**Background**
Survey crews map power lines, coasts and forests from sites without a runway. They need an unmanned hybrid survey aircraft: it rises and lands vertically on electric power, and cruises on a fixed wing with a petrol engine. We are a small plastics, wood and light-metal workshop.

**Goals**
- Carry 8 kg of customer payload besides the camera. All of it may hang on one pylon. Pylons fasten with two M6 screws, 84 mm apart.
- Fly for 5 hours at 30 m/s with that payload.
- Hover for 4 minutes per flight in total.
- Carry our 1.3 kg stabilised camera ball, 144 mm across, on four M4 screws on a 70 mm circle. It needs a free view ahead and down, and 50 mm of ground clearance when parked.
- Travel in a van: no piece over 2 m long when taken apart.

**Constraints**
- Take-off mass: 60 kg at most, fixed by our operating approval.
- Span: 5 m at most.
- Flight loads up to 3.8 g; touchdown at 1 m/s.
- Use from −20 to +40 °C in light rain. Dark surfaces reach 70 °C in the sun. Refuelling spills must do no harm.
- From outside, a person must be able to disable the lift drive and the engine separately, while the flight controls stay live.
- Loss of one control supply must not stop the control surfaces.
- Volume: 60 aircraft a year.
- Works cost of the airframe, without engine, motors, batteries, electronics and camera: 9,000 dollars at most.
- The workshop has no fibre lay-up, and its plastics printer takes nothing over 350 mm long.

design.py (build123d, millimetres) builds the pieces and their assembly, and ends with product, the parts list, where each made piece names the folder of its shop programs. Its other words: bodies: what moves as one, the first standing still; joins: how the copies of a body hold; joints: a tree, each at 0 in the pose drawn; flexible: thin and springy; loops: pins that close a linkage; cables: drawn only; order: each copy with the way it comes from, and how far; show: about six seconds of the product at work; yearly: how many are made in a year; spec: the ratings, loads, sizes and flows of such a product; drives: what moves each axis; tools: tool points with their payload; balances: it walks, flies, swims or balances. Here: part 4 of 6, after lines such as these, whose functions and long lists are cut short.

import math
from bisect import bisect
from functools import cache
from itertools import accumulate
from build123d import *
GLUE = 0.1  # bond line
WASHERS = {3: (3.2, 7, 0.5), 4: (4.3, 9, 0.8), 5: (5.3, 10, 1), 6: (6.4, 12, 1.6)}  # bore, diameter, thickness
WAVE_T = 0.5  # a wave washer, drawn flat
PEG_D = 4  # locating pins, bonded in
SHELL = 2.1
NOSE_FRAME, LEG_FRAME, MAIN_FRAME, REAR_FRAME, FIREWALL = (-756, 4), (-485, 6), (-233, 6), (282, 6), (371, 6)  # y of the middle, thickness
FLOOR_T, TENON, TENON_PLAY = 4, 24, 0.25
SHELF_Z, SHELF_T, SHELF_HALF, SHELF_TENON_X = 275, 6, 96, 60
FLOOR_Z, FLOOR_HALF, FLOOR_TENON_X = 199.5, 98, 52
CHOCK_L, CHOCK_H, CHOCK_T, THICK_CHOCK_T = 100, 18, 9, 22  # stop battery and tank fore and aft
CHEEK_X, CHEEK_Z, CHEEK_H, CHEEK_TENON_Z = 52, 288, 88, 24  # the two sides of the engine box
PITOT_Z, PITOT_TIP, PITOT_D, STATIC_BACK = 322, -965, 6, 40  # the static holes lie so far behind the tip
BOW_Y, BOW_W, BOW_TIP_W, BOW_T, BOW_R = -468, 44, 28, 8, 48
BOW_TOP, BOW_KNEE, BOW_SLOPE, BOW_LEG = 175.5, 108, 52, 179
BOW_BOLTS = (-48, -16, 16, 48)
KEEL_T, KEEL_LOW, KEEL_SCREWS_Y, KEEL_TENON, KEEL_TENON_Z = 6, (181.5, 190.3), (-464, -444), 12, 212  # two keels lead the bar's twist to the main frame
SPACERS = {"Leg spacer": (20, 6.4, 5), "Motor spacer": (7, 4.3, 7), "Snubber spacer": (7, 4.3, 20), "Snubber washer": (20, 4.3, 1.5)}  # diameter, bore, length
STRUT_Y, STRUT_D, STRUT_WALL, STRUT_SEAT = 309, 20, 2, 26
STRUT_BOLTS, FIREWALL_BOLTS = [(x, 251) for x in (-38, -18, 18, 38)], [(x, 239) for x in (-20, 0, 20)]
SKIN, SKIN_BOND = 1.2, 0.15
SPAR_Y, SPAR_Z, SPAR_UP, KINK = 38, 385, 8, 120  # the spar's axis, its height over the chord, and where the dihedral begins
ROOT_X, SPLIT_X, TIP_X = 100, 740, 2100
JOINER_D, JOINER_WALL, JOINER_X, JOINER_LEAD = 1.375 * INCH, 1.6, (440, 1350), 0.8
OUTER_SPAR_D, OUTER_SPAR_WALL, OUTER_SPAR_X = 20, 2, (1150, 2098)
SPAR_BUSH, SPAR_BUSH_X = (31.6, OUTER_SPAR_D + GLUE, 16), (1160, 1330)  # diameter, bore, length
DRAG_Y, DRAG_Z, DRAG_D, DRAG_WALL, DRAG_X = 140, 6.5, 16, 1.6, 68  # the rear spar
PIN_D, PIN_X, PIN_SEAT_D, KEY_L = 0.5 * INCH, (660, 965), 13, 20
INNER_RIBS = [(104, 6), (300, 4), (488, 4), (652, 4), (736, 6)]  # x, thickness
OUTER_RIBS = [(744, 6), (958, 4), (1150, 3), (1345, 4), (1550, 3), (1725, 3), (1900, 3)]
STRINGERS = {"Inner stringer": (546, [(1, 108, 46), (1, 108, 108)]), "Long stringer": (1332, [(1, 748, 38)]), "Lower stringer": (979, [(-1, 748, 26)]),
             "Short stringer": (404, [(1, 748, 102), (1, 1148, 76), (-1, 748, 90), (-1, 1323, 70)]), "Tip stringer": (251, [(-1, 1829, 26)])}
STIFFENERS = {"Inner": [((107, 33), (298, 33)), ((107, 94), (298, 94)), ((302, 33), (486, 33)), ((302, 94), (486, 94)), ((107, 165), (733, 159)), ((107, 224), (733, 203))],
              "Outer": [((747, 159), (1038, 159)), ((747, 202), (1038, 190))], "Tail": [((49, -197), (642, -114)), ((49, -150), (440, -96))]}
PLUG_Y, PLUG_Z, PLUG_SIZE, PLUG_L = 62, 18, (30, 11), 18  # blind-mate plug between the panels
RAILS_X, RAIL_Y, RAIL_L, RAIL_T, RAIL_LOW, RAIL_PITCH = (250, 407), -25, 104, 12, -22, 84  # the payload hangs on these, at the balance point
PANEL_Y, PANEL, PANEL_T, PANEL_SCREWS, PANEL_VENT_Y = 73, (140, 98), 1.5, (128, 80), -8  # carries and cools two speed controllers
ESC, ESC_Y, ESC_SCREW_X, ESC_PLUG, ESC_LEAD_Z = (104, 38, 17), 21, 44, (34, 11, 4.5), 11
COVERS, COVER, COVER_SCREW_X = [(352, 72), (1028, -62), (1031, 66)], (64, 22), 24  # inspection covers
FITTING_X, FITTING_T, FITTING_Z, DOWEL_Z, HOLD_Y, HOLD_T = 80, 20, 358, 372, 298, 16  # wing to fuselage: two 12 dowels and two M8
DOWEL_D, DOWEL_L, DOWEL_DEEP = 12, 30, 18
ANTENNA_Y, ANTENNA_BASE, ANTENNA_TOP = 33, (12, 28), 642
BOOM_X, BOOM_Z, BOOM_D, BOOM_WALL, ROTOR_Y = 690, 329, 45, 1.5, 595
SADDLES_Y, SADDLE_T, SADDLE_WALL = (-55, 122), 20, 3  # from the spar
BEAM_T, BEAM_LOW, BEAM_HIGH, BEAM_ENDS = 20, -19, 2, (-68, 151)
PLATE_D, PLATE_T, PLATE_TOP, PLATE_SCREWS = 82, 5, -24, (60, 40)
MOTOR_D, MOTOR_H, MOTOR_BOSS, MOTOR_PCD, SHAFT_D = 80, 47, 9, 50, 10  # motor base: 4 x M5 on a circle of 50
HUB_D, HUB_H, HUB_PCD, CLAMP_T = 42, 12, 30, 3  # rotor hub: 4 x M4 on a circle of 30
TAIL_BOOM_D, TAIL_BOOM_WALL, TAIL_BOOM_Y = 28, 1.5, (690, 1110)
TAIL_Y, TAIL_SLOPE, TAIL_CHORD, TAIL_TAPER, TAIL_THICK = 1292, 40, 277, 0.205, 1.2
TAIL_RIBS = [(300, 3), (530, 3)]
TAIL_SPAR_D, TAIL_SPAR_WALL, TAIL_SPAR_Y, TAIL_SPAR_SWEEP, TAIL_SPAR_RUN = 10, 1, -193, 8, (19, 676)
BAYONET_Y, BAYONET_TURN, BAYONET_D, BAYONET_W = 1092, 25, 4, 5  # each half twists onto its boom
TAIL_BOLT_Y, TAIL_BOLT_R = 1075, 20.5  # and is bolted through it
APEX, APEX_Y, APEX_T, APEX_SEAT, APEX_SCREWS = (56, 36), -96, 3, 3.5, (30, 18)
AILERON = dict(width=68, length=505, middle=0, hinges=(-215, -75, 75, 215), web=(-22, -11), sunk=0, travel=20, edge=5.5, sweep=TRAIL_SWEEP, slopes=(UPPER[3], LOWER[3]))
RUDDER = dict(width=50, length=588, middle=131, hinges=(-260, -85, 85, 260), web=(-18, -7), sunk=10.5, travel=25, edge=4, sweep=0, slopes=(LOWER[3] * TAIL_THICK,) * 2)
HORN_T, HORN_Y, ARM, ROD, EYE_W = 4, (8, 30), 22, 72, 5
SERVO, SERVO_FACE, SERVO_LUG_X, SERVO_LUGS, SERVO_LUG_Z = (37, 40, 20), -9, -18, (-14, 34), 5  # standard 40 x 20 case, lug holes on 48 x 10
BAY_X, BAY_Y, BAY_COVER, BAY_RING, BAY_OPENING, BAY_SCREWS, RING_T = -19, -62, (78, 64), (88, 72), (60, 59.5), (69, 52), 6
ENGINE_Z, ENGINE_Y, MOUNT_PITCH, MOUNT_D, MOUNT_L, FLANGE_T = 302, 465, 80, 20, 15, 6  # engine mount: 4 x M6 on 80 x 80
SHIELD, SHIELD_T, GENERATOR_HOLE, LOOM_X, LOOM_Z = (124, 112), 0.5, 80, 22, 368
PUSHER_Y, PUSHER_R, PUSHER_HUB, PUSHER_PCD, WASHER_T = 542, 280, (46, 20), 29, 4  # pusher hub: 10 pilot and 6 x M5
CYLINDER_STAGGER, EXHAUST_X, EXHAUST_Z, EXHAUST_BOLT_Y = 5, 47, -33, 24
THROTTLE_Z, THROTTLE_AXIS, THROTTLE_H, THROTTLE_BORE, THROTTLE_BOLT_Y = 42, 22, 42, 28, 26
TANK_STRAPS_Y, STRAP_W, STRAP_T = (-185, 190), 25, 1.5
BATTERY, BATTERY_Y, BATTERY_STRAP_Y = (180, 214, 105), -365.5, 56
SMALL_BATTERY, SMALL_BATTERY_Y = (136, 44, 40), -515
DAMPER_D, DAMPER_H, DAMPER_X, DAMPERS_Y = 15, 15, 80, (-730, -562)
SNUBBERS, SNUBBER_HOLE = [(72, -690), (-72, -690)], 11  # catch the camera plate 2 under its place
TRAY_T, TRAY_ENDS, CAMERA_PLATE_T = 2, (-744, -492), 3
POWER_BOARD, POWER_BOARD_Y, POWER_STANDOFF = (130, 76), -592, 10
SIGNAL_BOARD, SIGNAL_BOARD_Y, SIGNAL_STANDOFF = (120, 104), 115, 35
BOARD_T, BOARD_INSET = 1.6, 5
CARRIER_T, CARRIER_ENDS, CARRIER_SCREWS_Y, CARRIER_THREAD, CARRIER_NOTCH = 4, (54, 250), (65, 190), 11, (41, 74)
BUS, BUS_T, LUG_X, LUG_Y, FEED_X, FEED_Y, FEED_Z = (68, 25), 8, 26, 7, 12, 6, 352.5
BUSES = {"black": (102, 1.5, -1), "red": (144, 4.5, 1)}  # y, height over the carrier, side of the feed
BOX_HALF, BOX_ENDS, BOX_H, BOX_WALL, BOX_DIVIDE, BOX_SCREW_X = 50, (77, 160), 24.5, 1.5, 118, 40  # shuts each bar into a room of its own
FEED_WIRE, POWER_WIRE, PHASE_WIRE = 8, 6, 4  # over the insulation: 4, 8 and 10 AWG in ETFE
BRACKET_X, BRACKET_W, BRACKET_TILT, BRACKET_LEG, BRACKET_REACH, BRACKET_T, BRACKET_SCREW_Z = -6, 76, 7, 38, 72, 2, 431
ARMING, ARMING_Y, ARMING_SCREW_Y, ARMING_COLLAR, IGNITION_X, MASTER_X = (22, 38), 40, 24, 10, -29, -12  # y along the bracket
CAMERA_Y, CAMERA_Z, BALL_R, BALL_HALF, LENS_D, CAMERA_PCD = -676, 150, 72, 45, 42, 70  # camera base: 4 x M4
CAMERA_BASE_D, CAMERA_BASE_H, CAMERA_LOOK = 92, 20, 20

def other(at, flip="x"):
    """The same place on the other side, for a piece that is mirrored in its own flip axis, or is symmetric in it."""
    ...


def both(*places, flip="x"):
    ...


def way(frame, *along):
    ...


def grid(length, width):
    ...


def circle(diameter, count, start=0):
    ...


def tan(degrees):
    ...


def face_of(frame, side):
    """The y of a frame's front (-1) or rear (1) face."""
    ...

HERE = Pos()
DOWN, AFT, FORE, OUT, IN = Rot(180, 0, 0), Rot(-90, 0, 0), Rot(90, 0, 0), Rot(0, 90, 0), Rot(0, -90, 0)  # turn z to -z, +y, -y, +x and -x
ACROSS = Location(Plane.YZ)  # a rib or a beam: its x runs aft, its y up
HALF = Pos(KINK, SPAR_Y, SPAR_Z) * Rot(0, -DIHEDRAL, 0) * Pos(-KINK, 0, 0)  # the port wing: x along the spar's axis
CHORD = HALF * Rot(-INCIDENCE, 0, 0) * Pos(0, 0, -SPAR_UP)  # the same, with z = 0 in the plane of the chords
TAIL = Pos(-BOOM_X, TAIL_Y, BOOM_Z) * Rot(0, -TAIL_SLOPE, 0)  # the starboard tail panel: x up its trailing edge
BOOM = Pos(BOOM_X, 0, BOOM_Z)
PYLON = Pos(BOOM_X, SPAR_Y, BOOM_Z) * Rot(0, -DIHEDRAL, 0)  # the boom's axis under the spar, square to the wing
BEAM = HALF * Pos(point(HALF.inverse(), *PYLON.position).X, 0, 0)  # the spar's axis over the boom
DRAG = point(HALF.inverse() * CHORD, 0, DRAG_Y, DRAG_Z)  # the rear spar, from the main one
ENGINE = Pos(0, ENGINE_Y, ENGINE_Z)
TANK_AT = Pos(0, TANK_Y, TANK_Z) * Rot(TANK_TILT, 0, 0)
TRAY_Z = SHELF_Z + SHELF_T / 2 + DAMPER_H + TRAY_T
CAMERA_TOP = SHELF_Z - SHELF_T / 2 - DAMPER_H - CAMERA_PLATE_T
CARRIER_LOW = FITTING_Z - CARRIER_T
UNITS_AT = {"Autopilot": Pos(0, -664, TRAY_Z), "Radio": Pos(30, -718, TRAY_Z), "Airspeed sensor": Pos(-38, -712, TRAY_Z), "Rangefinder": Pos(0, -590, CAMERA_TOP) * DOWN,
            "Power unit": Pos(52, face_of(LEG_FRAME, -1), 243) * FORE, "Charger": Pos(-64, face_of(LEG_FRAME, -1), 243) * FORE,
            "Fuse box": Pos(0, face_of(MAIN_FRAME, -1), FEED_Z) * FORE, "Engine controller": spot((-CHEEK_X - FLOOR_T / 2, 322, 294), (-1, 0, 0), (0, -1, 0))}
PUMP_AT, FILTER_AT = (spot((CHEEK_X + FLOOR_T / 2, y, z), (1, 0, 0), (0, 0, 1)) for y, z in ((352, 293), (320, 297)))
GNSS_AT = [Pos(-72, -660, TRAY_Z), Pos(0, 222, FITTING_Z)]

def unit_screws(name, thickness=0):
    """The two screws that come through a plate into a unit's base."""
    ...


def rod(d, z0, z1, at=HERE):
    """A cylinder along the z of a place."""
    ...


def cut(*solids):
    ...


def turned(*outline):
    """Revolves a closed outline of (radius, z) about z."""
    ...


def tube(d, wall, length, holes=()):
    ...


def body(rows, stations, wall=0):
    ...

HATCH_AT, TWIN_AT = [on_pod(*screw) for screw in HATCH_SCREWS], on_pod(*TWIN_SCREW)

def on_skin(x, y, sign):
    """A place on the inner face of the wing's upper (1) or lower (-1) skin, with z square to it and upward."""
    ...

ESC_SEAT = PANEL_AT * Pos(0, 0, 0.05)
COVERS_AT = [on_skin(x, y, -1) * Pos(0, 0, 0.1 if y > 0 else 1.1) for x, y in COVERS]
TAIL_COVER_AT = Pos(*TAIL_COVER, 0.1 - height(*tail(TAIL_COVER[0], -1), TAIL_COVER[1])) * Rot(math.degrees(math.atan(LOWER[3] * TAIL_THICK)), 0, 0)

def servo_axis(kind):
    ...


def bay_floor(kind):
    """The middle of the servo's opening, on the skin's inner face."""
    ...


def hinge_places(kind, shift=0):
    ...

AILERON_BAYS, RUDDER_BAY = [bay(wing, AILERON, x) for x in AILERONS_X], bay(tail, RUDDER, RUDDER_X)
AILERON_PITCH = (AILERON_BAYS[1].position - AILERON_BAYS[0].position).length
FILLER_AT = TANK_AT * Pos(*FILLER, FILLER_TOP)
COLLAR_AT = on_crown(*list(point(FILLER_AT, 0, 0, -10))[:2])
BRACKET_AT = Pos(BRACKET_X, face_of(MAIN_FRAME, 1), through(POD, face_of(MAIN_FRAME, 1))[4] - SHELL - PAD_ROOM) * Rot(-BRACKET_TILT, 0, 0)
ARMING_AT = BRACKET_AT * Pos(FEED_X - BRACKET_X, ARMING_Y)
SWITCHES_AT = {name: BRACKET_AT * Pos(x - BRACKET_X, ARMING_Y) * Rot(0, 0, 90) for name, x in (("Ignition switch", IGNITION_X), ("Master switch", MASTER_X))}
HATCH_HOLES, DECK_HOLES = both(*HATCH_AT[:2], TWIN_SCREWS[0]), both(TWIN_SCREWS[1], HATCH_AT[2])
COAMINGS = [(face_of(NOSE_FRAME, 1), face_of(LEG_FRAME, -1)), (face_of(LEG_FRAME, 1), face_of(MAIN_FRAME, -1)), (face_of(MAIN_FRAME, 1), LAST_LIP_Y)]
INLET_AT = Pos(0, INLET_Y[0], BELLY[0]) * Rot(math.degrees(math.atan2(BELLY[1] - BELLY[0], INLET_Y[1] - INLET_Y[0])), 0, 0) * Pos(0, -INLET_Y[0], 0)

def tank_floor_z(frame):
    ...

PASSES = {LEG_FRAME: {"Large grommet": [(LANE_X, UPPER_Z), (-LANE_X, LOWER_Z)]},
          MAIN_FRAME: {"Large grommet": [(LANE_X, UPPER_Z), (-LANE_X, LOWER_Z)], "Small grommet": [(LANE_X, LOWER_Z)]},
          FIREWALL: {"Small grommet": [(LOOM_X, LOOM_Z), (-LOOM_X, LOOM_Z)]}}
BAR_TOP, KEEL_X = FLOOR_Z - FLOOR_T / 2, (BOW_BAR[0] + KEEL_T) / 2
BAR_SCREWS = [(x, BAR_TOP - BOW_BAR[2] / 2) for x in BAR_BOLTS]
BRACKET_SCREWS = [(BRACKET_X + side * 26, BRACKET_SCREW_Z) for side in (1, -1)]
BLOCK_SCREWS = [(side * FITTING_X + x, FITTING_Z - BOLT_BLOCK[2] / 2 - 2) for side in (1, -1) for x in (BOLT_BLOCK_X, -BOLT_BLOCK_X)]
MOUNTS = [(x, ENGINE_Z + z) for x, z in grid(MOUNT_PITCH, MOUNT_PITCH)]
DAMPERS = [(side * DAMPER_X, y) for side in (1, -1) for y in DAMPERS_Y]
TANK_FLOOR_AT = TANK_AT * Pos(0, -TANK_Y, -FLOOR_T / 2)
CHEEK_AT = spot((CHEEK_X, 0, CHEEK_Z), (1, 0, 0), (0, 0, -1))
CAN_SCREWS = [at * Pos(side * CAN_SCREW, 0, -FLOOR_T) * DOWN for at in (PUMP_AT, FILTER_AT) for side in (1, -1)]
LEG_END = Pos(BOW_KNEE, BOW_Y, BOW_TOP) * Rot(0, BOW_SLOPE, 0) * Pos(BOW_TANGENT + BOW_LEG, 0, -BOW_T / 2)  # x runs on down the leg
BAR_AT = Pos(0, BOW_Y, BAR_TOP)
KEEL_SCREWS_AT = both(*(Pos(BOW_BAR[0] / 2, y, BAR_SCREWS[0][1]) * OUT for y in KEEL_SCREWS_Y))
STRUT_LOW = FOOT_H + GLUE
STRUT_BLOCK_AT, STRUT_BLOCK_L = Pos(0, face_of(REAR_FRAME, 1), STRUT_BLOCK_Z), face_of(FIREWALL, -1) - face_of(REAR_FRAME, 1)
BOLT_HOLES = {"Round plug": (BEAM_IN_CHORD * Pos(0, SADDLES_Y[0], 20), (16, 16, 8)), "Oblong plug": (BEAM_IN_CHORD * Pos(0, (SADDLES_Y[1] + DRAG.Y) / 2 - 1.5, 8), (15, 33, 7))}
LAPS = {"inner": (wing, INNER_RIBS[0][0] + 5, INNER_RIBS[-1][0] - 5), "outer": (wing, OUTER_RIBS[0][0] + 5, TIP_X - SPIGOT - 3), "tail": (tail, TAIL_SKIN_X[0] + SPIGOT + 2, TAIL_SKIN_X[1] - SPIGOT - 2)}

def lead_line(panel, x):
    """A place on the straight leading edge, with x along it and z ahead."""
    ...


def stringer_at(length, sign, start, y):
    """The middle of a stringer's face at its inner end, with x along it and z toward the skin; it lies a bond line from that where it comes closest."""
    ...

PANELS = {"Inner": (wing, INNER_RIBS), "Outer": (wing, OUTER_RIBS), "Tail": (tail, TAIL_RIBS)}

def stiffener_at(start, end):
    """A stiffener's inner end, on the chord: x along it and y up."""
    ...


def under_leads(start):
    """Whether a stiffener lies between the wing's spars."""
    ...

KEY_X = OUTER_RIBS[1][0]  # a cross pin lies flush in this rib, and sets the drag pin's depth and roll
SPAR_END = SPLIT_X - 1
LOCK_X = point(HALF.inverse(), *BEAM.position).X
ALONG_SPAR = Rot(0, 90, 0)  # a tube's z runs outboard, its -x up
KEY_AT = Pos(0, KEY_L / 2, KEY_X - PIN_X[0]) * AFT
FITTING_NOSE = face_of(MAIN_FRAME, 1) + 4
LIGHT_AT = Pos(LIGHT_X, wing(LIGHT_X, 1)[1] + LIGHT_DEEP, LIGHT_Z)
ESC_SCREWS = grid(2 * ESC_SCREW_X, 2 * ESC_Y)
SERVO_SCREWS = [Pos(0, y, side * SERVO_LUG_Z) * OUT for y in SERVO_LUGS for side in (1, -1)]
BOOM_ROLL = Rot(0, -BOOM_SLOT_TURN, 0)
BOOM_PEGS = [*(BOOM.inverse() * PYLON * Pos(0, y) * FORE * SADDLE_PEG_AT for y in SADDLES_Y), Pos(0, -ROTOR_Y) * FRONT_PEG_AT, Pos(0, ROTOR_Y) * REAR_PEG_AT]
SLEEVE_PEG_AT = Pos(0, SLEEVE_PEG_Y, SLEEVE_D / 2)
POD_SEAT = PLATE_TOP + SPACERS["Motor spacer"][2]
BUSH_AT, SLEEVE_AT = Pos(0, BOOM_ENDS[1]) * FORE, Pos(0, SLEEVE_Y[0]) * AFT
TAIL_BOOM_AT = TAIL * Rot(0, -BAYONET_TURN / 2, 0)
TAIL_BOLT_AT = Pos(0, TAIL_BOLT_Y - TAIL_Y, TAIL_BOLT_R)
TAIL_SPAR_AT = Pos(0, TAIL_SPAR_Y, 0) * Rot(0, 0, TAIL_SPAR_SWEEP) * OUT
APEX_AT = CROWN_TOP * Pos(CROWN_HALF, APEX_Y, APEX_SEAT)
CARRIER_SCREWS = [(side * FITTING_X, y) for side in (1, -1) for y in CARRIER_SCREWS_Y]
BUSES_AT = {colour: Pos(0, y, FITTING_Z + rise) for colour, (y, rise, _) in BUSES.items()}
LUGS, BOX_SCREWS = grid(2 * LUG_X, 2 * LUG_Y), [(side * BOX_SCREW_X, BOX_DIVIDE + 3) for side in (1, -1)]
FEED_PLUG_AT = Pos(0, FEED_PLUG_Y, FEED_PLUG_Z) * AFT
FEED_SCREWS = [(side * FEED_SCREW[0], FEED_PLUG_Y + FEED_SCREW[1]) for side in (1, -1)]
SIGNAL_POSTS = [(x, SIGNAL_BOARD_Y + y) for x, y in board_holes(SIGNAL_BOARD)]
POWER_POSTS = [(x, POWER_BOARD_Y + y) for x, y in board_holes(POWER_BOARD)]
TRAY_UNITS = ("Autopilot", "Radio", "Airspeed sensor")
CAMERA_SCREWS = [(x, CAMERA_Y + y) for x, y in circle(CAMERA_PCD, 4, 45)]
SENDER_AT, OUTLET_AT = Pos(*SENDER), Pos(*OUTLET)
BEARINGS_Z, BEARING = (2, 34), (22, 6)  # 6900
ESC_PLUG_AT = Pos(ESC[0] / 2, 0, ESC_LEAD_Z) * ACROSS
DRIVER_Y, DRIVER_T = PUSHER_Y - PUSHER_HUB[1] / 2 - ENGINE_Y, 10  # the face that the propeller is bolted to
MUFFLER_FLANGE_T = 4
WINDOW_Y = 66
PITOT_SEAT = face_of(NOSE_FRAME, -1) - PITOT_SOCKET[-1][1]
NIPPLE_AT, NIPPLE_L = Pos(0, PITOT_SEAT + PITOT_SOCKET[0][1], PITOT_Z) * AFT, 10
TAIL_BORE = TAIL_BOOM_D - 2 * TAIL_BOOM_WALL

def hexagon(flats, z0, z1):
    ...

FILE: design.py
@cache
def make_washer(d):
    bore, across, thickness = WASHERS[d]
    return tube(across, (across - bore) / 2, thickness)


@cache
def make_wave_washer(d):
    bore, across, _ = WASHERS[d]
    return tube(across, (across - bore) / 2, WAVE_T)


@cache
def make_sleeve(name):
    across, bore, length = SPACERS[name]
    return tube(across, (across - bore) / 2, length)


@cache
def make_spacer(length):
    with BuildPart() as spacer:
        add(hexagon(5.5, 0, length))
        cut(rod(3, 0, length))
    return spacer.part


@cache
def make_dowel(d, length):
    return turned((0, 0), (0.4 * d, 0), (d / 2, d / 10), (d / 2, length - d / 10), (0.4 * d, length), (0, length))


@cache
def make_insert():
    return turned((2, -6), (2.5, -6), (2.5, 0), (2, 0))


# ---------------------------------------------------------------- where each copy goes, what holds it, and in which order

# Screws and studs in metal threads are set with medium thread locker, but for those of hatch, deck, whip, outer wings and tail; the M4 nuts lock themselves.
# Ribs and stringers cure in the lower skin's trimming fixture, which sets the twist; each outer panel cures plugged into its own centre wing.
# The skins are bonded on at 40 C, so that they lie taut when cool.
PLACES, JOINS, BODIES, JOINTS, LOOPS, DRIVES = {}, [], {"airframe": []}, [], [], []
UP, UNDER, AHEAD, ASTERN, OUTBOARD = (0, 0, 1), (0, 0, -1), (0, -1, 0), (0, 1, 0), (1, 0, 0)


class Group:
    """Pieces that are put together aside. A flipped group is the same on the other side of the aircraft."""

    def __init__(self, name, flipped=False):
        self.name, self.flipped, self.steps = name, flipped, []

    def seen(self, vector, digits=5):
        x, y, z = vector
        return [round(v, digits) + 0.0 for v in (-x if self.flipped else x, y, z)]

    def copy(self, piece, at, flip="x", body="airframe", **joins):
        """Places a copy, and joins it to others: glue=[...], press=[...]"""
        PLACES.setdefault(piece, []).append(other(at, flip) if self.flipped else at)
        label = f"{piece}-{len(PLACES[piece])}"
        BODIES.setdefault(body, []).append(label)
        JOINS.extend([label, partner, kind] for kind, partners in joins.items() for partner in partners)
        return label

    def step(self, labels, come=None, travel=0, **words):
        self.steps.append({"put": labels, **({"from": self.seen(come), "travel": round(travel)} if come else {}), **words})
        return labels

    def put(self, piece, at, come=None, travel=0, **words):
        return self.step([self.copy(piece, at, **words)], come, travel)[0]

    def each(self, piece, places, travel, side=1, **words):
        """Copies that come in along their own z; those that are parallel go in one step."""
        lots = {}
        for at in places:
            lots.setdefault(tuple(round(v, 5) for v in way(at, 0, 0, side)), []).append(self.copy(piece, at, **words))
        return [label for come, labels in lots.items() for label in self.step(labels, come, travel)]

    def screws(self, piece, places, body="airframe", washers=False):
        """A head that bears on plywood or nylon, or over a wide hole, gets a washer."""
        d, length = map(float, piece.split()[-1].lstrip("M").split("x"))
        if washers:
            self.each(f"Washer M{d:g}", places, 5)
            places = [at * Pos(0, 0, WASHERS[d][2]) for at in places]
        return self.each(piece, places, length + 5, body=body)

    def take(self, group, come=None, travel=0, **words):
        self.steps.append({"group": group.name, "steps": group.steps})
        self.step(["@" + group.name], come, travel, **words)

    def aside(self, name):
        return Group(f"{self.name}: {name}", self.flipped)

    def hinge(self, name, at, axis, on="airframe", **words):
        """A hinge about a place's axis, that moves the body of the same name. On a flipped side it turns as in a mirror."""
        turn = [-v + 0.0 if self.flipped else v for v in self.seen(way(at, *axis))]
        JOINTS.append({"name": name, "type": "hinge", "on": on, "moves": name, "at": self.seen(at.position, 3), "axis": turn, **words})


def drive(joint, by, rated, peak, speed):
    DRIVES.append({"joint": joint, "by": by, "rated": rated, "peak": peak, "speed": speed, "brake": False})


def frame_at(frame):
    return Pos(0, frame[0]) * FORE


def on_frame(frame, side, places, lift=0):
    """Places on a frame's front (-1) or rear (1) face, with z pointing away from it."""
    return [Pos(x, face_of(frame, side) + side * lift, z) * (AFT if side > 0 else FORE) for x, z in places]


def level(z, places, turn=HERE):
    return [Pos(x, y, z) * turn for x, y in places]


def fit_unit(group, name, screw, thickness, washers=False):
    group.each(name, [UNITS_AT[name]], 10)
    group.screws(screw, unit_screws(name, thickness), washers=washers)


def fit_grommets(group, frame, label):
    for name, places in PASSES[frame].items():
        group.each(name, on_frame(frame, -1, places), 12, snap=[label])


def fit_hardpoints(group, piece, at, frame, crown=0.55):
    """crown: the room that the curved cover needs over the hardpoint's flat top; a bed of filled epoxy takes it up"""
    group.each(piece, both(at * Pos(0, 0, -SHELL - crown)), 25, glue=[frame])


def frames():
    """The frames and floors, tenoned into each other, with what is bolted to them."""
    skeleton = Group("frames")
    main = skeleton.put("Main frame", frame_at(MAIN_FRAME))
    fit_hardpoints(skeleton, "Twin hardpoint", TWIN_AT, main, 0.6)
    fit_grommets(skeleton, MAIN_FRAME, main)
    fit_unit(skeleton, "Fuse box", "Button screw M4x12", MAIN_FRAME[1], washers=True)
    gear = skeleton.aside("keels")
    bar = gear.put("Bow bar", BAR_AT)
    keels = gear.each("Keel", [Pos(KEEL_X, 0) * ACROSS], 10, glue=[main]) + gear.each("Keel", [Pos(-KEEL_X, 0) * ACROSS], 10, -1, glue=[main])
    gear.screws("Cap screw M5x16", [at * Pos(0, 0, KEEL_T) for at in KEEL_SCREWS_AT])
    skeleton.take(gear, AHEAD, 15)
    floor = skeleton.put("Battery floor", Pos(0, 0, FLOOR_Z), AHEAD, 30, glue=[main, bar, *keels])
    on_floor = [(0, FLOOR_Z + FLOOR_T / 2 + GLUE + CHOCK_H / 2)]
    skeleton.each("Thick chock", on_frame(MAIN_FRAME, -1, on_floor), 10, glue=[main, floor])
    skeleton.each("Chock", on_frame(MAIN_FRAME, 1, on_floor), 10, glue=[main])

    front = skeleton.aside("leg frame")
    leg = front.put("Leg frame", frame_at(LEG_FRAME), glue=[floor, bar])
    fit_hardpoints(front, "Hardpoint", HATCH_AT[1], leg)
    fit_grommets(front, LEG_FRAME, leg)
    front.each("Chock", on_frame(LEG_FRAME, 1, on_floor), 10, glue=[leg])
    for name in ("Power unit", "Charger"):
        fit_unit(front, name, "Button screw M4x12", LEG_FRAME[1], washers=True)
    skeleton.take(front, AHEAD, 15)
    skeleton.screws("Button screw M6x16", on_frame(LEG_FRAME, -1, BAR_SCREWS), washers=True)

    deck = skeleton.aside("shelf")
    shelf = deck.put("Shelf", Pos(0, 0, SHELF_Z), glue=[leg])
    deck.each("Damper", level(SHELF_Z + SHELF_T / 2, DAMPERS), 15)
    deck.each("Damper", level(SHELF_Z - SHELF_T / 2 - DAMPER_H, DAMPERS), 12, -1)
    plate = deck.aside("camera plate")
    plate.put("Camera plate", Pos(0, 0, CAMERA_TOP + CAMERA_PLATE_T / 2))
    fit_unit(plate, "Rangefinder", "Button screw M3x8", CAMERA_PLATE_T)
    deck.take(plate, UNDER, 20)
    deck.each("Nut M4", level(CAMERA_TOP, DAMPERS, DOWN), 12)
    deck.screws("Button screw M4x35", level(SHELF_Z + SHELF_T / 2, SNUBBERS), washers=True)
    z = SHELF_Z - SHELF_T / 2
    for piece in ("Snubber spacer", "Snubber washer"):
        deck.each(piece, level(z, SNUBBERS, DOWN), 32)
        z -= SPACERS[piece][2]
    deck.each("Nut M4", level(z, SNUBBERS, DOWN), 12)
    skeleton.take(deck, AHEAD, 15)
    nose = skeleton.put("Nose frame", frame_at(NOSE_FRAME), AHEAD, 15, glue=[shelf])
    fit_hardpoints(skeleton, "Hardpoint", HATCH_AT[0], nose)
    skeleton.put("Pitot socket", Pos(0, PITOT_SEAT, PITOT_Z) * AFT, AHEAD, 15, glue=[nose])

    bed = skeleton.put("Tank floor", TANK_FLOOR_AT, way(TANK_AT, *ASTERN), 15, glue=[main])
    back = skeleton.aside("rear frame")
    rear = back.put("Rear frame", frame_at(REAR_FRAME), glue=[bed])
    back.step([back.copy("Wing bolt block", Pos(side * FITTING_X, face_of(REAR_FRAME, 1), FITTING_Z)) for side in (1, -1)], ASTERN, 10)
    back.screws("Button screw M5x20", on_frame(REAR_FRAME, -1, BLOCK_SCREWS), washers=True)
    strut_block = back.put("Strut block", STRUT_BLOCK_AT, ASTERN, 10, glue=[rear])
    back.screws("Button screw M6x16", on_frame(REAR_FRAME, -1, STRUT_BOLTS), washers=True)
    back.each("Chock", on_frame(REAR_FRAME, -1, [(0, tank_floor_z(REAR_FRAME) + FLOOR_T + CHOCK_H / 2)]), 10, glue=[rear])
    skeleton.take(back, way(TANK_AT, *ASTERN), 15)

    port, starboard = skeleton.aside("port cheek"), skeleton.aside("starboard cheek")
    cheeks = [port.put("Engine cheek", CHEEK_AT, glue=[rear]), starboard.put("Engine cheek", Pos(-2 * CHEEK_X, 0) * CHEEK_AT, glue=[rear])]
    port.each("Fuel pump", [PUMP_AT], 10)
    port.each("Fuel filter", [FILTER_AT], 10)
    port.screws("Button screw M3x8", CAN_SCREWS, washers=True)
    fit_unit(starboard, "Engine controller", "Button screw M3x8", FLOOR_T, washers=True)
    for cheek in (port, starboard):
        skeleton.take(cheek, ASTERN, 15)
    firewall = skeleton.put("Firewall", frame_at(FIREWALL), ASTERN, 15, glue=[*cheeks, strut_block])
    skeleton.screws("Cap screw M5x16", on_frame(FIREWALL, 1, FIREWALL_BOLTS), washers=True)
    skeleton.each("T-nut", on_frame(FIREWALL, -1, MOUNTS), 10, glue=[firewall])
    fit_hardpoints(skeleton, "Hardpoint", HATCH_AT[2], firewall, 1)
    fit_grommets(skeleton, FIREWALL, firewall)
    JOINS.extend([frame, "Hull-1", "glue"] for frame in (nose, leg, main, rear, firewall))
    return skeleton


def fit_legs(aircraft):
    legs = aircraft.aside("leg bow")
    bow = legs.put("Leg bow", Pos(0, BOW_Y, BOW_TOP))
    for side in (1, -1):
        along = way(LEG_END, 1, 0, 0)
        legs.put("Front foot", Pos(side * LEG_END.position.X, BOW_Y) * Rot(0, 0, 90 - 90 * side), (side * along.X, 0, along.Z), 20, glue=[bow])
    legs.each("Leg spacer", level(BOW_TOP, [(x, BOW_Y) for x in BOW_BOLTS]), 8)
    aircraft.take(legs, UNDER, 30)
    aircraft.screws("Button screw M6x25", level(BOW_TOP - BOW_T, [(x, BOW_Y) for x in BOW_BOLTS], DOWN))
    strut = aircraft.put("Fin strut", Pos(0, STRUT_Y, STRUT_LOW), UNDER, 70, glue=["Strut block-1"])
    fin = aircraft.put("Fin", HERE, UNDER, 230, glue=[strut, "Hull-1"])
    aircraft.put("Fin foot", HERE, UNDER, 20, glue=[strut, fin])


def fit_hull(aircraft):
    hull = aircraft.put("Hull", HERE)
    aircraft.put("Belly inlet", INLET_AT, UP, 220, glue=[hull])
    for side, inboard in zip(SIDES, (-1, 1)):
        for number in range(1, len(COAMINGS) + 1):
            aircraft.step([aircraft.copy(f"{side} coaming {number}", HERE, glue=[hull])], path=[[8 * inboard, 0, 0], [0, 0, 150]])
    aircraft.take(frames(), UP, 230)


def fit_tank(aircraft):
    group = aircraft.aside("tank")
    tank = group.put("Tank", TANK_AT)
    group.each("Level sender", [TANK_AT * SENDER_AT], 135, snap=[tank])
    group.each("Tank outlet", [TANK_AT * OUTLET_AT], 50, snap=[tank])
    group.each("Filler cap", [FILLER_AT], 15, snap=[tank])
    aircraft.take(group, UP, 290)
    for piece, y in zip(("Front tank strap", "Rear tank strap"), TANK_STRAPS_Y):
        aircraft.step([aircraft.copy(piece, TANK_AT * Pos(0, y), tie=[tank, "Tank floor-1"])], in_place="wound")
    aircraft.each("Dowel bush", [Pos(side * FITTING_X, FITTING_NOSE - GLUE, DOWEL_Z) * FORE for side in (1, -1)], 20, -1, glue=["Main frame-1"])


def fit_engine(aircraft):
    group = aircraft.aside("engine")
    pusher_at = ENGINE * Pos(0, DRIVER_Y) * AFT
    drive("pusher", group.step([group.copy("Engine", ENGINE), group.copy("Crankshaft", pusher_at, body="pusher")]), 8, 10, 45000)
    group.hinge("pusher", pusher_at, (0, 0, 1))
    intake = ENGINE * Pos(0, 0, THROTTLE_Z)
    shaft = intake * Pos(0, 0, THROTTLE_AXIS)
    drive("throttle", group.step([group.copy("Throttle body", intake), group.copy("Butterfly", shaft, body="throttle")], UP, 20), 0.5, 0.8, 400)
    group.hinge("throttle", shaft, (1, 0, 0), range=[0, 75])
    group.screws("Cap screw M5x12", [intake * Pos(0, side * THROTTLE_BOLT_Y, MUFFLER_FLANGE_T) for side in (1, -1)])
    group.put("Air filter", intake * Pos(0, 0, THROTTLE_H - 8), UP, 15, clamp=["Throttle body-1"])
    aircraft.put("Heat shield", Pos(0, face_of(FIREWALL, 1) + SHIELD_T / 2, ENGINE_Z) * FORE, ASTERN, 40)
    mounts = on_frame(FIREWALL, 1, MOUNTS, SHIELD_T)
    aircraft.each("Engine mount", mounts, 15)
    aircraft.take(group, ASTERN, 70)
    aircraft.screws("Cap screw M6x12", [at * Pos(0, 0, MOUNT_L + FLANGE_T) for at in mounts])
    pads = [ENGINE * Pos(side * EXHAUST_X, side * CYLINDER_STAGGER, EXHAUST_Z) for side in (1, -1)]
    aircraft.each("Muffler", pads, 20, -1)
    aircraft.screws("Cap screw M5x12", [at * Pos(0, side * EXHAUST_BOLT_Y, -MUFFLER_FLANGE_T) * DOWN for at in pads for side in (1, -1)])
    aircraft.put("Pusher", Pos(0, PUSHER_Y, ENGINE_Z) * FORE, ASTERN, 40, body="pusher")
    aircraft.put("Pusher washer", pusher_at * Pos(0, 0, PUSHER_HUB[1] + WASHER_T / 2), ASTERN, 15, body="pusher")
    aircraft.screws("Cap screw M5x30", [pusher_at * Pos(*at, PUSHER_HUB[1] + WASHER_T) for at in circle(PUSHER_PCD, 6)], "pusher")


def fit_camera(aircraft):
    centre = Pos(0, CAMERA_Y, CAMERA_Z)
    base, yoke = aircraft.copy("Camera base", Pos(0, CAMERA_Y, CAMERA_TOP)), aircraft.copy("Camera yoke", centre, body="pan")
    look = centre * Rot(CAMERA_LOOK, 0, 0)
    ball, window = aircraft.copy("Camera ball", look, body="tilt"), aircraft.copy("Camera window", look * Pos(0, 2 - WINDOW_Y) * FORE, body="tilt")
    aircraft.step([base, yoke, ball, window], UNDER, 110)
    aircraft.screws("Cap screw M4x10", level(CAMERA_TOP + CAMERA_PLATE_T, CAMERA_SCREWS))
    aircraft.hinge("pan", centre, (0, 0, 1))
    aircraft.hinge("tilt", centre, (-1, 0, 0), on="pan", range=[CAMERA_LOOK - 100, CAMERA_LOOK + 20])
    drive("pan", [base, yoke], 0.3, 0.5, 100)
    drive("tilt", [yoke, ball], 0.2, 0.3, 100)


def fit_board(group, piece, spacer, posts, at, under, length, screw):
    """A board on four spacers, over a plate whose top is at the place and whose underside at under."""
    group.each(spacer, level(at.position.Z, posts), 10)
    group.screws(screw, level(under, posts, DOWN))
    group.put(piece, at * Pos(0, 0, length), UP, 20)
    group.screws("Button screw M3x6", level(at.position.Z + length + BOARD_T, posts))


def fit_antenna(group, at, thickness, screw):
    group.each("Satellite antenna", [at], 30)
    group.screws(screw, [at * Pos(0, 0, -thickness) * DOWN])


def fit_electrics(aircraft):
    tray = aircraft.aside("tray")
    plate = tray.put("Avionics tray", Pos(0, 0, TRAY_Z - TRAY_T / 2))
    for name in TRAY_UNITS:
        fit_unit(tray, name, "Button screw M3x6", TRAY_T)
    fit_antenna(tray, GNSS_AT[0], TRAY_T, "Button screw M4x10")
    fit_board(tray, "Power board", "Short spacer", POWER_POSTS, Pos(0, POWER_BOARD_Y, TRAY_Z), TRAY_Z - TRAY_T, POWER_STANDOFF, "Button screw M3x6")
    at = Pos(0, SMALL_BATTERY_Y, TRAY_Z)
    tray.step([tray.copy("Small strap", at, tie=[plate, tray.put("Avionics battery", at, UP, 20)])], in_place="wound")
    aircraft.take(tray, UP, 200)
    aircraft.screws("Button screw M4x8", level(TRAY_Z, DAMPERS))
    aircraft.each("Hose nipple", [NIPPLE_AT], 12)

    at = Pos(0, BATTERY_Y, FLOOR_Z + FLOOR_T / 2)
    battery = aircraft.put("Lift battery", at, UP, 290)
    aircraft.step([aircraft.copy("Battery strap", at * Pos(0, side * BATTERY_STRAP_Y), tie=[battery, "Battery floor-1"]) for side in (1, -1)], in_place="wound")

    panel = aircraft.aside("switches")
    bracket = panel.put("Switch bracket", BRACKET_AT)
    panel.each("Arming socket", [ARMING_AT], 45, -1)
    panel.screws("Button screw M3x6", [ARMING_AT * Pos(0, side * ARMING_SCREW_Y) for side in (1, -1)])
    for piece, at in SWITCHES_AT.items():
        panel.each(piece, [at], 45, -1)
        panel.each("Switch nut", [at], 25)
    panel.each("Switch gasket", [BRACKET_AT], 25, glue=[bracket])
    aircraft.take(panel, UP, 80)
    aircraft.screws("Button screw M4x16", on_frame(MAIN_FRAME, -1, BRACKET_SCREWS), washers=True)
    aircraft.each("Nut M4", on_frame(MAIN_FRAME, 1, BRACKET_SCREWS, BRACKET_T), 9)


def fit_lugs(group, piece, places, screw, d, wire):
    """The screw presses its lug on the bar through a wave washer, with no plastic in between."""
    group.each(piece, places, 25)
    group.each(f"Wave washer M{d}", [at * Pos(0, 0, wire / 4) for at in places], 15)
    group.screws(screw, [at * Pos(0, 0, wire / 4 + WAVE_T) for at in places])


def carrier():
    group = Group("carrier")
    group.put("Carrier", Pos(0, 0, CARRIER_LOW + CARRIER_T / 2))
    group.put("Feed socket", FEED_PLUG_AT, UP, 20)
    group.screws("Button screw M3x8", level(CARRIER_LOW, FEED_SCREWS, DOWN))
    box = group.put("Bus box", Pos(0, 0, FITTING_Z), UP, 20)
    group.screws("Tapping screw 2.9x9.5", level(CARRIER_LOW, BOX_SCREWS, DOWN))
    for colour, at in BUSES_AT.items():
        side, top = BUSES[colour][2], at * Pos(0, 0, BUS_T)
        group.put("Bus bar", at * Pos(0, 0, BUS_T / 2) * Rot(0, 90 - 90 * side, 0), UP, 30, glue=[box])
        fit_lugs(group, "Feed lug", [top * Pos(side * FEED_X, FEED_Y) * Rot(0, 0, -90)], "Button screw M6x10", 6, FEED_WIRE)
        fit_lugs(group, "Lug", [top * Pos(x, y) * Rot(0, 0, 0 if x > 0 else 180) for x, y in LUGS], "Button screw M5x8", 5, POWER_WIRE)
    group.put("Bus lid", Pos(0, 0, FITTING_Z + BOX_H), UP, 10)
    group.screws("Tapping screw 2.9x9.5", level(FITTING_Z + BOX_H + BOX_WALL, BOX_SCREWS))
    fit_antenna(group, GNSS_AT[1], CARRIER_T, "Button screw M4x12")
    return group


def fit_stiffening(group, kind, frame, copies):
    """Lays a panel's stringers and stiffeners into its ribs. Gives what the upper (1) and the lower (-1) skin is bonded to."""
    ribs, bonded = list(zip(PANELS[kind][1], copies)), {1: [*copies], -1: [*copies]}
    for name, (length, rows) in STRINGERS.items():
        for sign, start, y in rows:
            seats = [rib for (x, _), rib in ribs if start < x < start + length]
            if seats and kind != "Tail":
                bonded[sign] += group.each(name, [frame * stringer_at(length, sign, start, y)], 15, flip="y", glue=seats)
    for number, (start, end) in enumerate(STIFFENERS[kind], 1):
        seats = [rib for (x, thickness), rib in ribs if start[0] - thickness < x < end[0] + thickness]
        come = way(frame, *(UNDER if under_leads(start) else UP))
        stiffener = group.put(f"{kind} stiffener {number}", frame * stiffener_at(start, end), come, 40, flip="z", glue=seats)
        for sign in (-1,) if under_leads(start) else (1, -1):
            bonded[sign].append(stiffener)
    return bonded


def fit_covers(group, places):
    for at in places:
        group.each("Inspection cover", [at * Pos(0, 0, -SKIN / 2)], 10, -1)
        group.screws("Tapping screw 2.2x6.5", [at * Pos(side * COVER_SCREW_X, 0, -SKIN) * DOWN for side in (1, -1)])

def fit_inner_panel(group, side, spar):
    """One side of the centre wing, built on the main spar."""
    along, up = way(HALF, *OUTBOARD), way(CHORD, *UP)
    fitting = group.copy("Root fitting", Pos(FITTING_X, 0) * ACROSS, "z", glue=[spar])
    group.step([fitting], path=[group.seen((KINK - FITTING_X, 0, 0)), group.seen(along * (SPLIT_X - KINK + 20), 3)])
    group.put("Wing dowel", Pos(FITTING_X, FITTING_NOSE + DOWEL_DEEP, DOWEL_Z) * FORE, AHEAD, 25, glue=[fitting])
    group.put("Window liner", Pos(FITTING_X, 0) * ACROSS, (-1, 0, 0), 25, flip="z", glue=[fitting])
    ribs, rails = [], list(RAILS_X)
    for number, (x, _) in enumerate(INNER_RIBS, 1):
        if rails and x > rails[0]:
            group.put("Payload rail", CHORD * Pos(rails[0], 0) * ACROSS, along, SPLIT_X - rails.pop(0) + 10, flip="z", glue=[spar])
        if x > LOCK_X:
            beam = group.put("Boom beam", BEAM * ACROSS, along, 80, flip="z", glue=[spar])
        ribs.append(group.put(f"Inner rib {number}", CHORD * Pos(x, 0) * ACROSS, along, SPLIT_X - x + 10, flip="z", glue=[spar]))
    group.put("Rear spar", HALF * Pos(DRAG_X, DRAG.Y, DRAG.Z) * ALONG_SPAR, along, SPLIT_X - DRAG_X + 10, flip="y", glue=[fitting, beam, *ribs])
    group.put("Wing socket", CHORD * Pos(SPAR_END, PLUG_Y, PLUG_Z) * ACROSS * DOWN, along, 25, glue=ribs[-1:])
    bonded = fit_stiffening(group, "Inner", CHORD, ribs)
    if side == "Port":
        group.each("Antenna base", [BEAM * Pos(0, ANTENNA_Y, BEAM_HIGH)], 20)

    below = group.aside("lower skin")
    skin = below.put(f"{side} inner lower skin", CHORD, glue=bonded[-1])
    lap = below.put(f"{side} inner lap", CHORD * lead_line(*LAPS["inner"][:2]), up, 25, glue=[skin])
    below.each("Inspection frame", [CHORD * COVERS_AT[0]], 15, glue=[skin])
    below.each("Controller frame", [CHORD * ESC_SEAT], 15, glue=[skin])
    group.take(below, -up, 50)
    group.put(f"{side} inner upper skin", CHORD, up, 70, glue=[skin, lap, *bonded[1]])
    fit_covers(group, [CHORD * COVERS_AT[0]])

    panel, seat = group.aside("controllers"), CHORD * ESC_SEAT
    panel.put("Controller panel", seat * Pos(0, 0, -PANEL_T / 2))
    for y in (-ESC_Y, ESC_Y):
        controller = panel.each("Speed controller", [seat * Pos(0, y)], 10, flip="y")
        panel.each("Motor plug", [seat * Pos(0, y) * ESC_PLUG_AT], 10, press=controller)
    panel.screws("Button screw M3x6", [seat * Pos(*at, -PANEL_T) * DOWN for at in ESC_SCREWS])
    group.take(panel, way(seat, *UNDER), 30)
    group.screws("Tapping screw 2.9x9.5", [seat * Pos(*at, -PANEL_T) * DOWN for at in grid(*PANEL_SCREWS)])


def centre_wing():
    wing_group = Group("centre wing")
    spar = wing_group.put("Main spar", Pos(0, SPAR_Y, SPAR_Z))
    for side in SIDES:
        half = Group(f"{side} half", side == "Starboard")
        fit_inner_panel(half, side, spar)
        wing_group.steps += half.steps
    plate = carrier()
    fit_board(plate, "Signal board", "Long spacer", SIGNAL_POSTS, Pos(0, SIGNAL_BOARD_Y, FITTING_Z), CARRIER_LOW, SIGNAL_STANDOFF, "Button screw M3x8")
    wing_group.take(plate, UNDER, 80)
    wing_group.screws("Button screw M4x12", level(CARRIER_LOW, CARRIER_SCREWS, DOWN))
    wing_group.each("Whip antenna", [BEAM * Pos(0, ANTENNA_Y, BEAM_HIGH + ANTENNA_BASE[1])], 15)
    return wing_group


def fit_lift_drive(boom, pod, name, y, clockwise):
    top = BOOM * Pos(0, y, PLATE_TOP) * Rot(0, 0, 0 if y < 0 else 180)
    base = top * Pos(0, 0, -PLATE_T) * DOWN
    motor = boom.aside(name)
    stator, rotor = motor.copy("Lift motor stator", base), motor.copy("Lift motor rotor", base, body=name)
    motor.step([stator, rotor, *(motor.copy("Lift motor bearing", base * Pos(0, 0, z)) for z in BEARINGS_Z)])
    motor.put("Motor plate", top, UP, 15)
    motor.screws("Countersunk screw M5x12", [top * Pos(*at) for at in circle(MOTOR_PCD, 4, 45)])
    boom.each("Motor spacer", [top * Pos(*at) for at in grid(*PLATE_SCREWS)], 45, -1, glue=[pod])
    boom.take(motor, UNDER, 50)
    boom.screws("Cap screw M4x12", [top * Pos(*at, POD_SEAT - PLATE_TOP) for at in grid(*PLATE_SCREWS)], washers=True)
    hub = base * Pos(0, 0, MOTOR_H + MOTOR_BOSS + HUB_H)
    boom.put("Clockwise rotor" if clockwise != boom.flipped else "Anticlockwise rotor", hub * Pos(0, 0, -HUB_H / 2) * DOWN, UNDER, 30, body=name)
    boom.put("Rotor clamp", hub * Pos(0, 0, CLAMP_T / 2), UNDER, 10, body=name)
    boom.screws("Button screw M4x25", [hub * Pos(*at, CLAMP_T) for at in circle(HUB_PCD, 4, 45)], name)
    boom.hinge(name, hub, (0, 0, 1 if clockwise else -1))
    drive(name, [stator, rotor], 6, 10, 31200)


def fit_boom(aircraft, side):
    boom, name = Group(f"{side} boom", side == "Starboard"), side.lower()
    tube_ = boom.put(f"{side} boom tube", BOOM * BOOM_ROLL)

    def pin(at, length, *pieces):
        boom.each(f"Dowel pin {PEG_D}x{length}", [BOOM * at * Pos(0, 0, -length)], length + 5, glue=pieces)

    for y, at in zip(SADDLES_Y, BOOM_PEGS):
        pin(at, 6, boom.put("Boom saddle", PYLON * Pos(0, y) * FORE, AHEAD if y < 0 else ASTERN, 520, glue=[tube_]), tube_)
    front = boom.put("Front fairing", PYLON, AHEAD, 600, glue=[tube_])
    boom.put("Rear fairing", PYLON, ASTERN, 600, glue=[tube_, front])
    nose = boom.put("Front pod", BOOM * Pos(0, -ROTOR_Y), AHEAD, 80, glue=[tube_])
    pin(BOOM_PEGS[2], 12, nose, tube_)
    liner = boom.put("Boom bush", BOOM * BUSH_AT, ASTERN, 70, glue=[tube_])
    pod = boom.put("Rear pod", BOOM * Pos(0, ROTOR_Y), ASTERN, 240, glue=[tube_])
    boom.each("Slot liner", [BOOM * BOOM_ROLL], 50, glue=[tube_])
    boom.put("Hole liner", BOOM, UNDER, 50, glue=[tube_])
    sleeve = boom.put("Tail sleeve", BOOM * SLEEVE_AT, ASTERN, 120, glue=[liner, pod])
    pin(BOOM_PEGS[3], 12, pod, liner, sleeve)
    tail_boom = boom.put(f"{side} tail boom", other(TAIL_BOOM_AT), ASTERN, 120, glue=[sleeve])
    pin(SLEEVE_PEG_AT, 6, sleeve, tail_boom)
    boom.put("Tail receptacle", BOOM * Pos(0, TAIL_BOOM_Y[1]) * AFT, ASTERN, 25, glue=[tail_boom])
    fit_lift_drive(boom, nose, f"{name} front rotor", -ROTOR_Y, True)
    fit_lift_drive(boom, pod, f"{name} rear rotor", ROTOR_Y, False)
    half = Group(side, boom.flipped)
    half.take(boom, way(PYLON, *UNDER), 60)
    half.screws("Cap screw M8x40", [BEAM * Pos(0, y, BEAM_HIGH) for y in SADDLES_Y])
    aircraft.steps += half.steps


def fit_surface(group, name, kind, at, pieces, web_):
    """A control surface with its hinges, the servo on its hatch, and the pushrod between them."""
    surface_piece, horn_piece, hatch_piece = pieces
    axis, floor = at * servo_axis(kind), at * bay_floor(kind) * Pos(0, 0, 0.05)
    arm, link = f"{name} arm", f"{name} rod"
    hatch = group.aside(f"{name} servo")
    hatch.put(hatch_piece, at)
    servo = hatch.step([hatch.copy("Servo", axis, "z"), hatch.copy("Servo arm", axis, "y", arm)], way(at, *UP), 40)
    hatch.screws("Tapping screw 2.9x9.5", [axis * Pos(SERVO_LUG_X + 2.5, 0) * at for at in SERVO_SCREWS])
    group.take(hatch, way(at, *UNDER), 35)
    group.screws("Tapping screw 2.2x6.5", [floor * Pos(*xy, -SKIN) * DOWN for xy in grid(*BAY_SCREWS)])

    flap = group.aside(name)
    surface = flap.put(surface_piece, at, body=name)
    flap.put(horn_piece, at * ACROSS, way(at, *UNDER), 25, flip="z", body=name, glue=[surface])
    hinges = [at * place for place in hinge_places(kind)]
    for place in hinges:
        flap.step([flap.copy("Hinge fork", place, glue=[web_]), flap.copy("Hinge tongue", place, body=name, glue=[surface])], way(place, *AHEAD), 30)
    group.take(flap, way(hinges[0], *ASTERN), 30)

    eyes = [frame * Pos(HORN_T / 2, 0, -ARM) for frame in (at, axis)]
    lean = math.degrees(math.asin(-servo_axis(kind).position.Z / ROD))
    group.put("Pushrod", eyes[0] * Pos(0.2 + EYE_W / 2, 0) * Rot(lean, 0, 0), way(at, *OUTBOARD), 15, body=link)
    for eye, body_ in zip(eyes, (name, arm)):
        group.each("Shoulder screw", [eye * OUT], 15, body=body_)
    group.hinge(name, at, (1, 0, 0), range=[-kind["travel"], kind["travel"]])
    group.hinge(arm, axis, (1, 0, 0))
    group.hinge(link, eyes[1], (1, 0, 0), on=arm)
    LOOPS.append({"between": [link, name], "at": group.seen(eyes[0].position, 3), "axis": group.seen(way(at, 1, 0, 0))})
    drive(name, servo, 2, 4, 400)


def fit_outer_wing(aircraft, side):
    group, name = Group(f"{side} outer wing", side == "Starboard"), side.lower()
    along, up = way(HALF, *OUTBOARD), way(CHORD, *UP)
    joiner = group.put("Joiner", HALF * Pos(JOINER_X[0], 0) * ALONG_SPAR)
    bushes = [group.put("Spar bush", HALF * Pos(x + SPAR_BUSH[2], 0) * IN, along, JOINER_X[1] - x + 10, glue=[joiner]) for x in SPAR_BUSH_X]
    spar = group.put("Outer spar", HALF * Pos(OUTER_SPAR_X[0], 0) * ALONG_SPAR, along, 210, glue=bushes)
    ribs = []
    for number, (x, _) in enumerate(OUTER_RIBS, 1):
        ribs.append(group.put(f"Outer rib {number}", CHORD * Pos(x, 0) * ACROSS, along, TIP_X - x + 10, flip="z", glue=[joiner if x < JOINER_X[1] else spar]))
        if x == KEY_X:
            keyed, at = group.aside("drag pin"), HALF * Pos(PIN_X[0], DRAG.Y, DRAG.Z) * ALONG_SPAR
            pin = keyed.put("Drag pin", at, flip="y", glue=ribs)
            keyed.each(f"Dowel pin {PEG_D}x{KEY_L}", [at * KEY_AT * Pos(0, 0, -KEY_L)], KEY_L + 5, glue=[pin, ribs[-1]])
            group.take(keyed, along, PIN_X[1] - PIN_X[0] + 10)
    bonded = fit_stiffening(group, "Outer", CHORD, ribs)
    group.put("Wing plug", CHORD * Pos(SPLIT_X + 1, PLUG_Y, PLUG_Z) * ACROSS, -along, 25, glue=ribs[:1])
    tip = group.put(f"{side} wing tip", CHORD, along, 30, glue=[spar])
    bays = [CHORD * at for at in AILERON_BAYS]

    below = group.aside("lower skin")
    skin = below.put(f"{side} outer lower skin", CHORD, glue=[tip, *bonded[-1]])
    lap = below.put(f"{side} outer lap", CHORD * lead_line(*LAPS["outer"][:2]), up, 25, glue=[skin])
    web_ = below.put("Wing web", bays[0] * Pos(AILERON_PITCH / 2, 0), up, 25, glue=[skin])
    below.each("Servo ring", [at * bay_floor(AILERON) * Pos(0, 0, 0.05) for at in bays], 15, glue=[skin])
    below.each("Inspection frame", [CHORD * at for at in COVERS_AT[1:]], 15, glue=[skin])
    group.take(below, -up, 50)
    group.put(f"{side} outer upper skin", CHORD, up, 60, glue=[skin, lap, web_, tip, *bonded[1]])
    light = group.aside("light")
    lens = light.put(f"{side} light lens", CHORD, glue=[tip])
    light.each("Red LED" if side == "Port" else "Green LED", [CHORD * LIGHT_AT * FORE * Pos(0, 0, -1)], 15, -1, glue=[lens])
    group.take(light, way(CHORD, *AHEAD), 30)
    fit_covers(group, [CHORD * at for at in COVERS_AT[1:]])
    for which, at in zip(("inner", "outer"), bays):
        fit_surface(group, f"{name} {which} aileron", AILERON, at, ("Aileron", "Aileron horn", f"{side} servo hatch"), web_)
    half = Group(side, group.flipped)
    half.take(group, along, SPLIT_X - JOINER_X[0] + 20)
    half.screws("Cap screw M4x16", [BEAM * Pos(0, DRAG.Y, BEAM_HIGH)], washers=True)
    for piece, (at, _) in BOLT_HOLES.items():
        half.each(piece, [CHORD * on_skin(at.position.X, at.position.Y, 1) * Pos(0, 0, SKIN)], 10, snap=[f"{side} inner upper skin-1"])
    aircraft.steps += half.steps


def fit_tail(aircraft, side):
    group = Group(f"{side} tail", side == "Port")
    up, spar_way, at = way(TAIL, *UP), way(TAIL * TAIL_SPAR_AT, *UP), TAIL * RUDDER_BAY
    socket = group.put(f"{side} tail socket", TAIL)
    group.put("Tail plug", TAIL * Pos(0, TAIL_BOOM_Y[1] + GLUE - TAIL_Y) * AFT, AHEAD, 150, glue=[socket])
    group.put("Bayonet pin", TAIL * Pos(0, BAYONET_Y - TAIL_Y, TAIL_BORE / 2 + 0.3), up, 15, glue=[socket])
    group.each("Insert", [TAIL * TAIL_BOLT_AT * Pos(0, 0, -2 * TAIL_BOLT_R) * DOWN], 12, press=[socket])
    spar = group.put("Tail spar", TAIL * TAIL_SPAR_AT * Pos(0, 0, TAIL_SPAR_RUN[0]), spar_way, 40, glue=[socket])
    ribs = [group.put(f"Tail rib {number}", TAIL * Pos(x, 0) * ACROSS, spar_way, TAIL_SPAR_RUN[1] - x + 10, flip="z", glue=[spar]) for number, (x, _) in enumerate(TAIL_RIBS, 1)]
    bonded = fit_stiffening(group, "Tail", TAIL, ribs)
    crown = group.put(f"{side} tail crown", TAIL, spar_way, 45, glue=[spar])
    group.each("Insert", [TAIL * APEX_AT * Pos(x, y) for x, y in grid(*APEX_SCREWS) if x < 0], 12, press=[crown])
    below = group.aside("lower skin")
    skin = below.put(f"{side} tail lower skin", TAIL, glue=[socket, crown, *bonded[-1]])
    lap = below.put("Tail lap", TAIL * lead_line(*LAPS["tail"][:2]), up, 20, flip="y", glue=[skin])
    below.each("Inspection frame", [TAIL * TAIL_COVER_AT], 15, glue=[skin])
    web_ = below.put("Tail web", at * Pos(RUDDER["middle"], 0), up, 20, glue=[skin])
    below.each("Servo ring", [at * bay_floor(RUDDER) * Pos(0, 0, 0.05)], 15, glue=[skin])
    group.take(below, -up, 35)
    group.put(f"{side} tail upper skin", TAIL, up, 35, glue=[skin, lap, socket, crown, web_, *bonded[1]])
    fit_covers(group, [TAIL * TAIL_COVER_AT])
    fit_surface(group, f"{side.lower()} ruddervator", RUDDER, at, (f"{side} ruddervator", "Tail horn", f"{side} tail hatch"), web_)
    half = Group(side, group.flipped)
    half.take(group, ASTERN, 135, turn={"at": half.seen(TAIL.position), "axis": [0, 1, 0], "angle": BAYONET_TURN if group.flipped else -BAYONET_TURN})
    half.screws("Button screw M4x40", [TAIL * TAIL_BOLT_AT])
    aircraft.steps += half.steps


def put_together():
    aircraft = Group("aircraft")
    fit_hull(aircraft)
    fit_legs(aircraft)
    fit_tank(aircraft)
    fit_engine(aircraft)
    fit_camera(aircraft)
    fit_electrics(aircraft)
    aircraft.take(centre_wing(), path=[[0, DOWEL_L - DOWEL_DEEP + 0.5, 0], [0, 0, 160]])
    aircraft.screws("Cap screw M8x35", level(FITTING_Z + HOLD_T, [(side * FITTING_X, HOLD_Y) for side in (1, -1)]))
    aircraft.each("Feed plug", [FEED_PLUG_AT], 18, -1, press=["Feed socket-1"])
    for fit in (fit_boom, fit_outer_wing, fit_tail):
        for side in SIDES:
            fit(aircraft, side)
    apex = TAIL * APEX_AT
    aircraft.put("Apex plate", apex * Pos(0, 0, APEX_T / 2), UP, 15)
    aircraft.screws("Button screw M4x8", [apex * Pos(*at, APEX_T) for at in grid(*APEX_SCREWS)])
    cover = aircraft.aside("deck")
    cover.each("Filler grommet", [COLLAR_AT], 10, snap=[cover.put("Deck", HERE)])
    aircraft.take(cover, way(TANK_AT, *UP), 150)
    aircraft.screws("Button screw M4x10", [at * Pos(0, 0, 0.03) for at in DECK_HOLES])
    aircraft.put("Nose cover", HERE, UP, 100, glue=["Hull-1"])
    aircraft.each("Pitot probe", [Pos(0, PITOT_SEAT, PITOT_Z) * FORE], 170)
    aircraft.put("Hatch", HERE, UP, 150)
    aircraft.screws("Button screw M4x10", [at * Pos(0, 0, 0.03) for at in HATCH_HOLES])
    aircraft.each("Arming plug", [ARMING_AT], 40, press=["Arming socket-1"])
    return aircraft.steps


SIDES = ("Port", "Starboard")
ORDER = put_together()


# ---------------------------------------------------------------- harness and hoses
# But for the single wires of the 52 V circuit and of the master switch, a lead has several cores and is drawn as one; small plugs, sleeves and ties are left out

def lead(d, colour, *corners, flipped=False):
    """A cable that runs straight from corner to corner, and bends round each at a little over three diameters."""
    corners = [Vector(-x if flipped else x, y, z) for x, y, z in corners]
    ways = [(b - a).normalized() for a, b in zip(corners, corners[1:])]
    marks = [(corners[0], ways[0])]
    for corner, before, after in zip(corners[1:], ways, ways[1:]):
        back = d * max(3.1 * tan(before.get_angle(after) / 2), 1.5)
        marks += [(corner - before * back, before), (corner + after * back, after)]
    marks.append((corners[-1], ways[-1]))
    marks = [mark for mark, following in zip(marks, marks[1:]) if (following[0] - mark[0]).length > 1] + marks[-1:]
    return {"d": d, "finish": f"{colour} rubber", "through": [["airframe", [round(v, 1) for v in at], [round(v, 3) + 0.0 for v in along]] for at, along in marks]}


# The plugs of the two boards, from their middles
POWER_PLUGS = {"generator": (30, 24), "battery": (-30, 24), "servos": (44, -2), "engine": (-50, -2), "autopilot": (20, -26), "camera": (-30, -18)}
SIGNAL_PLUGS = {"power unit": (35, -38), "power board": (20, -38), "autopilot": (0, -38), "sender": (-20, -38), "antenna": (0, 40), "engine": (-30, 40)}
SIDE_PLUG_X, SIDE_PLUGS_Y = 40, {"front controller": -28, "wing": -12, "tail": 0, "rear controller": 12}
POWER_TOP, SIGNAL_TOP = TRAY_Z + POWER_STANDOFF + BOARD_T, FITTING_Z + SIGNAL_STANDOFF + BOARD_T


def rising(x, y, z0, z1):
    return [(x, y, z0), (x, y, z1)]


def from_power_board(plug, z):
    return rising(POWER_PLUGS[plug][0], POWER_BOARD_Y + POWER_PLUGS[plug][1], POWER_TOP, z)


def to_signal_board(plug, z):
    return rising(SIGNAL_PLUGS[plug][0], SIGNAL_BOARD_Y + SIGNAL_PLUGS[plug][1], z, SIGNAL_TOP)


def past_battery(x, z, dx, dz, start=-520, end=-205):
    """Through the grommets of leg frame and main frame; dx and dz are the lead's place in the bundle."""
    return [(x + dx, start, z + dz), (x + dx, end, z + dz)]
